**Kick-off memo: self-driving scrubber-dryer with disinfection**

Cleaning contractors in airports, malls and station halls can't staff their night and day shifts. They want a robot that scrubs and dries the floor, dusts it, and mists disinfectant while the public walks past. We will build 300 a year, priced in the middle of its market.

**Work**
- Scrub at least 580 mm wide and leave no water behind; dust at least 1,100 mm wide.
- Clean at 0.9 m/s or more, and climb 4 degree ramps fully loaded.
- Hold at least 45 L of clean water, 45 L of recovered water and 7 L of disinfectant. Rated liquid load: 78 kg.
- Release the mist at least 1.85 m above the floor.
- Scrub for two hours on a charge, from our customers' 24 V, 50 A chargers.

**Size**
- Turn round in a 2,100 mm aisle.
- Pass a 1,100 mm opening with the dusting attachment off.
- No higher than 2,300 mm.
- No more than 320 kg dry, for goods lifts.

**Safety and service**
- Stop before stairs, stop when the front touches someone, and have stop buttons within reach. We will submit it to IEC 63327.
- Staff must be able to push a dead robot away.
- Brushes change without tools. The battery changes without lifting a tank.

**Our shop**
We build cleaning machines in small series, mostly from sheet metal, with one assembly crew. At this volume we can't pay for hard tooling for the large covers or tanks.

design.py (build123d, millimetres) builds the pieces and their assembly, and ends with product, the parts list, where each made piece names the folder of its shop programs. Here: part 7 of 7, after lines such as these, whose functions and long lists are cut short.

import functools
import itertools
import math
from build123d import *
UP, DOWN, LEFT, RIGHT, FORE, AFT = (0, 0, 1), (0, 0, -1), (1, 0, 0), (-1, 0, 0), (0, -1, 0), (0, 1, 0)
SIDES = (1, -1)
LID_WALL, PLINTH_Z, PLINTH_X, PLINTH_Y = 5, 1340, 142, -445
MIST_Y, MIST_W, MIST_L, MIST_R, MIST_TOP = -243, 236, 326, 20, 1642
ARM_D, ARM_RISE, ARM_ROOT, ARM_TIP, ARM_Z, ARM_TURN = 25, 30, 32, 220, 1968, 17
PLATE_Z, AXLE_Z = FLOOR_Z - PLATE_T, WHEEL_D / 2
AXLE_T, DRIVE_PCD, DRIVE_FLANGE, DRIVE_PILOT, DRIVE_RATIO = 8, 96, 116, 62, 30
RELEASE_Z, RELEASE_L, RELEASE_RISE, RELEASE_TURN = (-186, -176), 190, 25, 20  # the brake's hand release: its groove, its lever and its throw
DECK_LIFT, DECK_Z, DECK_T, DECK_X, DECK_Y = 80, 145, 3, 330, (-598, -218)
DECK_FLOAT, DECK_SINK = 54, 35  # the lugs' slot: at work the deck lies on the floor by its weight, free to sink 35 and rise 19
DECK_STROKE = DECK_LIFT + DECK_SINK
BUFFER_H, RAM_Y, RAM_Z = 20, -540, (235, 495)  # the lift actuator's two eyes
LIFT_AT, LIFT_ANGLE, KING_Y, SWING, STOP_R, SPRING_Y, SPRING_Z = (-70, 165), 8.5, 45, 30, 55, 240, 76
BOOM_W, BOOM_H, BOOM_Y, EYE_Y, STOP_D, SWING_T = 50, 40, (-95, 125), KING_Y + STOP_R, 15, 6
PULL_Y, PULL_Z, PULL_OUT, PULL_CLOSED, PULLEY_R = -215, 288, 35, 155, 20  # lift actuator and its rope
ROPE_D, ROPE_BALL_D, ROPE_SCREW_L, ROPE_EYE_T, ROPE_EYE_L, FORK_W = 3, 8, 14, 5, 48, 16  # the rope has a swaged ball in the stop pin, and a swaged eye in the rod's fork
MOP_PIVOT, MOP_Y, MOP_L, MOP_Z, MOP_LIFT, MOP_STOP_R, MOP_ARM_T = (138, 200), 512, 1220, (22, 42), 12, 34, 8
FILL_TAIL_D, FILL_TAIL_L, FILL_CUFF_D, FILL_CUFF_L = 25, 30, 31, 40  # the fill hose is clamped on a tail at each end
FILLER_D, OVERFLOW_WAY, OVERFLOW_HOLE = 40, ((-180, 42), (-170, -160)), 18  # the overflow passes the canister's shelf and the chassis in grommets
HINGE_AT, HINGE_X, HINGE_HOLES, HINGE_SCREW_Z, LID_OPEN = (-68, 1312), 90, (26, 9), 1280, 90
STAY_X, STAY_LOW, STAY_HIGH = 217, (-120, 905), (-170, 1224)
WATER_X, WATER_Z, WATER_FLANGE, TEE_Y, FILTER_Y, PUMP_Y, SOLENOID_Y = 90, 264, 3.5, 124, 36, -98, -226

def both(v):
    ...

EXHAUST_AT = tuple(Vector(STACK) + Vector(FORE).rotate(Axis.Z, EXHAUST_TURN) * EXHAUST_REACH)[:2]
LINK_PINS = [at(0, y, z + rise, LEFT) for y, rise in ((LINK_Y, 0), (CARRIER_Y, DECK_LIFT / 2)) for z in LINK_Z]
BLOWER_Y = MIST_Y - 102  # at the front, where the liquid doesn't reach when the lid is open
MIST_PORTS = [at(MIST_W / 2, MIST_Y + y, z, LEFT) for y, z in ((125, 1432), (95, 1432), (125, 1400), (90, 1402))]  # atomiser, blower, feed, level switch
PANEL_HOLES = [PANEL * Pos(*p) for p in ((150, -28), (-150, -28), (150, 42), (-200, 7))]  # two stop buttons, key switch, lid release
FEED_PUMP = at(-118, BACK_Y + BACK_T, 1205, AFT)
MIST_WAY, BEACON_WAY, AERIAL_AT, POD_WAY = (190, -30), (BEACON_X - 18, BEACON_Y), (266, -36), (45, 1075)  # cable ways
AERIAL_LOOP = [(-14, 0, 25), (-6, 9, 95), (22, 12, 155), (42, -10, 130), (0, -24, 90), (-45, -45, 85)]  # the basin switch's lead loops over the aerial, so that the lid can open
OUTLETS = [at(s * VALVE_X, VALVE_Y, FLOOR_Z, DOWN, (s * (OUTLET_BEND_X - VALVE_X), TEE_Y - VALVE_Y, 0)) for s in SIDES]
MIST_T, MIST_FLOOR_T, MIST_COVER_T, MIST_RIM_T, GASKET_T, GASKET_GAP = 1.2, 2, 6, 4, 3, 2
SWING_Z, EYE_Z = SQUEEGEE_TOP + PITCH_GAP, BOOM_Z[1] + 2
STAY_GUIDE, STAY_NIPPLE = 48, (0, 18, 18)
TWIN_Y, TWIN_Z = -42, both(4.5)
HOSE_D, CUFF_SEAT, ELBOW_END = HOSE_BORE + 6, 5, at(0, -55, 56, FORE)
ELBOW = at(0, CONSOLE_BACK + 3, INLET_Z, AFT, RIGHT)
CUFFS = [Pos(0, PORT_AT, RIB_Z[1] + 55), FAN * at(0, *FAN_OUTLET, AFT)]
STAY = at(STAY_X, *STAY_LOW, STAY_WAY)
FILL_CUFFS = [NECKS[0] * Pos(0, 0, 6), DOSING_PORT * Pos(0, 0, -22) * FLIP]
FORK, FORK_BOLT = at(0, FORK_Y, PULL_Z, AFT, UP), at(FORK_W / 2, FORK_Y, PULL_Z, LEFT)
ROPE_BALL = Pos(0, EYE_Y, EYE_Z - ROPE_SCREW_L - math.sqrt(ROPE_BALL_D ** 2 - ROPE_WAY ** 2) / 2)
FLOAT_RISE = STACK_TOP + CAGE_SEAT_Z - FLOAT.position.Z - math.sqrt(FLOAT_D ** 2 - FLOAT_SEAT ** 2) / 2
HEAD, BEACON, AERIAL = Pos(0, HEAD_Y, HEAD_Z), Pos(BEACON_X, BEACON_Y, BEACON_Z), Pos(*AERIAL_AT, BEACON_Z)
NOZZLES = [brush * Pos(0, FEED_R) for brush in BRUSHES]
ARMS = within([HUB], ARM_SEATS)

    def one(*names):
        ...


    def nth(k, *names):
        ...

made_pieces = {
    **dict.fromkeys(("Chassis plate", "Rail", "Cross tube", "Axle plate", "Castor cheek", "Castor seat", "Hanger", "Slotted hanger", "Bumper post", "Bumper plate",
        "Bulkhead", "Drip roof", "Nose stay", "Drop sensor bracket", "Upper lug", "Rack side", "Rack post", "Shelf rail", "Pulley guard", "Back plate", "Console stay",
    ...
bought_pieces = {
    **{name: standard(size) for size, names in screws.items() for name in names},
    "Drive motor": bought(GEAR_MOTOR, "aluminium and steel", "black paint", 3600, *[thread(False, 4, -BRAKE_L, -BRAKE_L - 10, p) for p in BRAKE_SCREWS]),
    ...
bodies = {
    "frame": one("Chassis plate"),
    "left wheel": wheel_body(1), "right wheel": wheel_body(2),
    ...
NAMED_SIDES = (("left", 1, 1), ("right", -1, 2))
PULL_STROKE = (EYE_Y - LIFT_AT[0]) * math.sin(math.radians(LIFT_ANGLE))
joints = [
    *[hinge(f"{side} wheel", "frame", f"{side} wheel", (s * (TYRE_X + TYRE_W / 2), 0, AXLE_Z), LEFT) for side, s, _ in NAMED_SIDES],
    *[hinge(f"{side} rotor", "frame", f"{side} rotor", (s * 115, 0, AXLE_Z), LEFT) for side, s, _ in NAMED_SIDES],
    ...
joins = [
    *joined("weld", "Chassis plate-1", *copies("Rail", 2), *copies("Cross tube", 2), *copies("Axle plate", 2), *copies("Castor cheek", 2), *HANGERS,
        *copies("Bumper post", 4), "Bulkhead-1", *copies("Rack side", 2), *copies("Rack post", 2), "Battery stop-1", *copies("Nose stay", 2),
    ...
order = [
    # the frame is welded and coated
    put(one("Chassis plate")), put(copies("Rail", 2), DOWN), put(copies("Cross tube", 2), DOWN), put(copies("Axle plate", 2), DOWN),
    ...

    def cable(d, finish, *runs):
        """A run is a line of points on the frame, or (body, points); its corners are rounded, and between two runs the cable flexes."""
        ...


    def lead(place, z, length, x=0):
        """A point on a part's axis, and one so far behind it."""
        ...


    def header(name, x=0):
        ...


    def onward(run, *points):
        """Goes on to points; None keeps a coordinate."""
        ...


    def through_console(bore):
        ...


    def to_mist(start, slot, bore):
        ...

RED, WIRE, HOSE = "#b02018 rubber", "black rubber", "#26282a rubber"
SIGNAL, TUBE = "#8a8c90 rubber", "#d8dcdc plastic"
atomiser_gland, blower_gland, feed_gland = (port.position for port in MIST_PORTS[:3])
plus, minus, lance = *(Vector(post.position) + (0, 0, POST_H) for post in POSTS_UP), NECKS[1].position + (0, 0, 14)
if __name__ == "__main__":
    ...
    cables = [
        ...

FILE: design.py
        cable(4, WIRE, to_mist(header("basin level"), 6, 3) + [AERIAL.position + step for step in AERIAL_LOOP], ("lid", lead(MIST_PORTS[3], 8, -40)[::-1])),

        # disinfectant, clean water, suction, the fan's exhaust to the floor, the gas spring's release and the squeegee's lifting rope
        cable(30, TUBE, lead(FILL_CUFFS[1], FILL_CUFF_L, -40) + lead(FILL_CUFFS[0], FILL_CUFF_L, -40)[::-1]),
        cable(12, TUBE, onward([lance + (-29, 0, -7)], (OVERFLOW_WAY[0][0], None, None), (None, OVERFLOW_WAY[0][1], 920), (None, None, 690), (*OVERFLOW_WAY[1], 440),
            (None, None, PLATE_Z - 30))),
        cable(6, TUBE, onward([lance], (None, None, 1130), (-70, -50, 1160), (None, None, 1205), (FEED_PUMP.position.X + 26, None, None))),
        cable(6, TUBE, onward([FEED_PUMP.position + (0, 14, 26)], (None, None, 1262), (MIST_WAY[0] - 40, MIST_WAY[1], None)) + through_console(2),
            ("lid", onward([feed_gland + (55, 0, 0)], (80, None, None), (None, None, PLINTH_Z + MIST_FLOOR_T + 1)))),
        cable(5, WIRE, onward(lead(PANEL_HOLES[3], -42, 30), (205, 30, 1100), (None, -45, 1000)),
            ("gas spring rod", [(STAY * Pos(*STAY_NIPPLE) * Pos(0, out, 0)).position for out in (20, 0)])),
        *[cable(8, TUBE, onward([(WATER_X, SOLENOID_Y + TWIN_Y, WATER_Z + z)], (None, -343, None), (s * 6, None, None), (None, -300, 162),
            (s * 40, None, None)),
                ("deck", onward(lead(nozzle, 22, -32), (s * 130, None, None))[::-1])) for s, z, nozzle in zip(SIDES, TWIN_Z, NOZZLES)],
        cable(HOSE_D, HOSE, lead(ELBOW * ELBOW_END, CUFF_SEAT, -70), ("squeegee", lead(CUFFS[0], CUFF_SEAT, -70)[::-1])),
        cable(HOSE_D, HOSE, [(CUFFS[1] * Pos(0, 0, CUFF_SEAT)).position, (*EXHAUST_AT, CUFFS[1].position.Z), (*EXHAUST_AT, PLATE_Z - 1)]),
        cable(ROPE_D, "stainless steel", ("squeegee rod", lead(FORK, ROPE_EYE_L, -10)),
            [(0, EYE_Y - PULLEY_R - 2, PULL_Z), (0, EYE_Y - PULLEY_R, PULL_Z)], [(0, EYE_Y, PULL_Z - PULLEY_R), (0, EYE_Y, PULL_Z - PULLEY_R - 2)],
            ("boom", [(0, EYE_Y, EYE_Z + 8), ROPE_BALL.position])),
    ]

    product = {
        "name": "Autonomous scrubber-dryer with mist mast",
        "yearly": 300,

        "pieces": {**{name: {"folder": name.lower().replace(" ", "_"), **entry} for name, entry in made_pieces.items()}, **bought_pieces},
        "bodies": bodies,
        "joins": joins,
        "joints": joints,
        "stops": [
            *[{"joint": "squeegee swing", "at": turn, "between": ["Swing plate-1", "Swing stop pin-1"]} for turn in both(SWING)],
            *[{"joint": "deck float.slide", "at": end, "between": ["Actuator bolt-1", "Lower lug-1"]} for end in (0, DECK_FLOAT)],
            *[{"joint": f"{side} release", "at": turn, "between": nth(k, "Brake release", "Brake body")} for side, _, k in NAMED_SIDES for turn in (0, RELEASE_TURN)],
            {"joint": "mop", "at": MOP_LIFT, "between": ["Mop arm-1", "Mop stop screw-1"]},
            {"joint": "float", "at": 0, "between": ["Float ball-1", "Cage pin-1"]},
            {"joint": "float", "at": FLOAT_RISE, "between": ["Float ball-1", "Float cage-1"]},
            {"joint": "lid", "at": LID_OPEN, "between": ["Gas spring-1", "Gas spring rod-1"]},
        ],
        "loops": [
            {"between": ["lower links", "deck"], "at": list(LINK_PINS[2].position), "axis": list(LEFT)},
            {"between": ["deck rod", "deck pin"], "at": [0, RAM_Y, RAM_Z[0]], "axis": list(LEFT)},
            {"between": ["gas spring", "lid"], "at": [STAY_X, *STAY_HIGH], "axis": list(LEFT)},
        ],
        "couples": [
            *[{"follows": f"{side} rotor", "drive": f"{side} wheel", "ratio": DRIVE_RATIO, "between": nth(k, "Drive rotor", "Drive output"), "unit": True}
                for side, _, k in NAMED_SIDES],
            {"follows": "boom", "drive": "squeegee lift", "ratio": LIFT_ANGLE / PULL_STROKE, "cable": True},  # the rope only pulls: the squeegee sinks by its weight, and rises over a sill
        ],
        "springs": [{"copy": "Centring spring-1", "from": ["boom", [0, EYE_Y, SPRING_Z]], "to": ["squeegee", [0, SPRING_Y, SPRING_Z]]}],
        "drives": [
            *[{"joint": f"{side} wheel", "by": nth(k, "Drive motor", "Drive rotor"), "rated": 30, "peak": 65, "speed": 504, "brake": True} for side, _, k in NAMED_SIDES],
            *[{"joint": f"{side} brush", "by": nth(k, "Brush motor", "Brush shaft"), "rated": 15, "peak": 30, "speed": 1440} for side, _, k in NAMED_SIDES],
            {"joint": "deck lift", "by": one("Deck actuator", "Deck actuator rod"), "rated": 1100, "peak": 1500, "speed": 15, "brake": True},  # both actuators hold by a self-locking screw
            {"joint": "squeegee lift", "by": one("Squeegee actuator", "Squeegee actuator rod"), "rated": 1100, "peak": 1500, "speed": 15, "brake": True},
            {"joint": "suction fan", "by": one("Suction fan", "Suction fan rotor"), "rated": 0.24, "peak": 0.5, "speed": 90000},
        ],
        "tools": [{"on": "Clean tank-1", "at": [0, -150, 550], "payload_kg": 78}],
        "rolls": {"along": list(FORE), "wheels": [["left wheel", "Tyre-1"], ["right wheel", "Tyre-2"], ["castor wheels", "Castor wheels-1"]]},
        "carries": [{"on": one("Clean tank"), "newtons": 700}, {"on": one("Recovery tank"), "newtons": 600}],  # both tanks full
        "cables": cables,
        "order": order,
        "show": [
            {"move": {"deck lift": DECK_LIFT}, "seconds": 0.9},
            {"move": {"deck lift": DECK_STROKE, "deck float.slide": DECK_SINK}, "seconds": 0.4},
            {"light": True, "move": {"roll": 700, "left brush": 1440, "right brush": -1440, "suction fan": 3600}, "seconds": 2.4, "steady": True},
            {"move": {"squeegee swing": 20, "castor swivel": 40}, "seconds": 0.6},
            {"move": {"squeegee swing": 0, "castor swivel": 0}, "seconds": 0.6},
            {"move": {"deck lift": 0, "deck float.slide": 0, "squeegee lift": PULL_STROKE}, "seconds": 1.2},
            {"move": {"lid": 50}, "seconds": 1},
        ],
        "spec": {
            "grams": 250000,
            "volts": 24,
            "flows": [
                {"of": "air", "in": list((ELBOW * ELBOW_END).position), "out": list((CUFFS[1] * Pos(0, 0, -5)).position), "bore": 20},
                {"of": "air", "in": [0, BLOWER_Y - 20, MIST_TOP - 7.5], "out": list((ARMS[0] * Pos(0, 0, ARM_TIP - 5)).position), "bore": 5},
                *[{"of": "water", "in": list(outlet.position), "out": [WATER_X, SOLENOID_Y - 24, WATER_Z], "bore": 10} for outlet in OUTLETS],
            ],
        },
    }
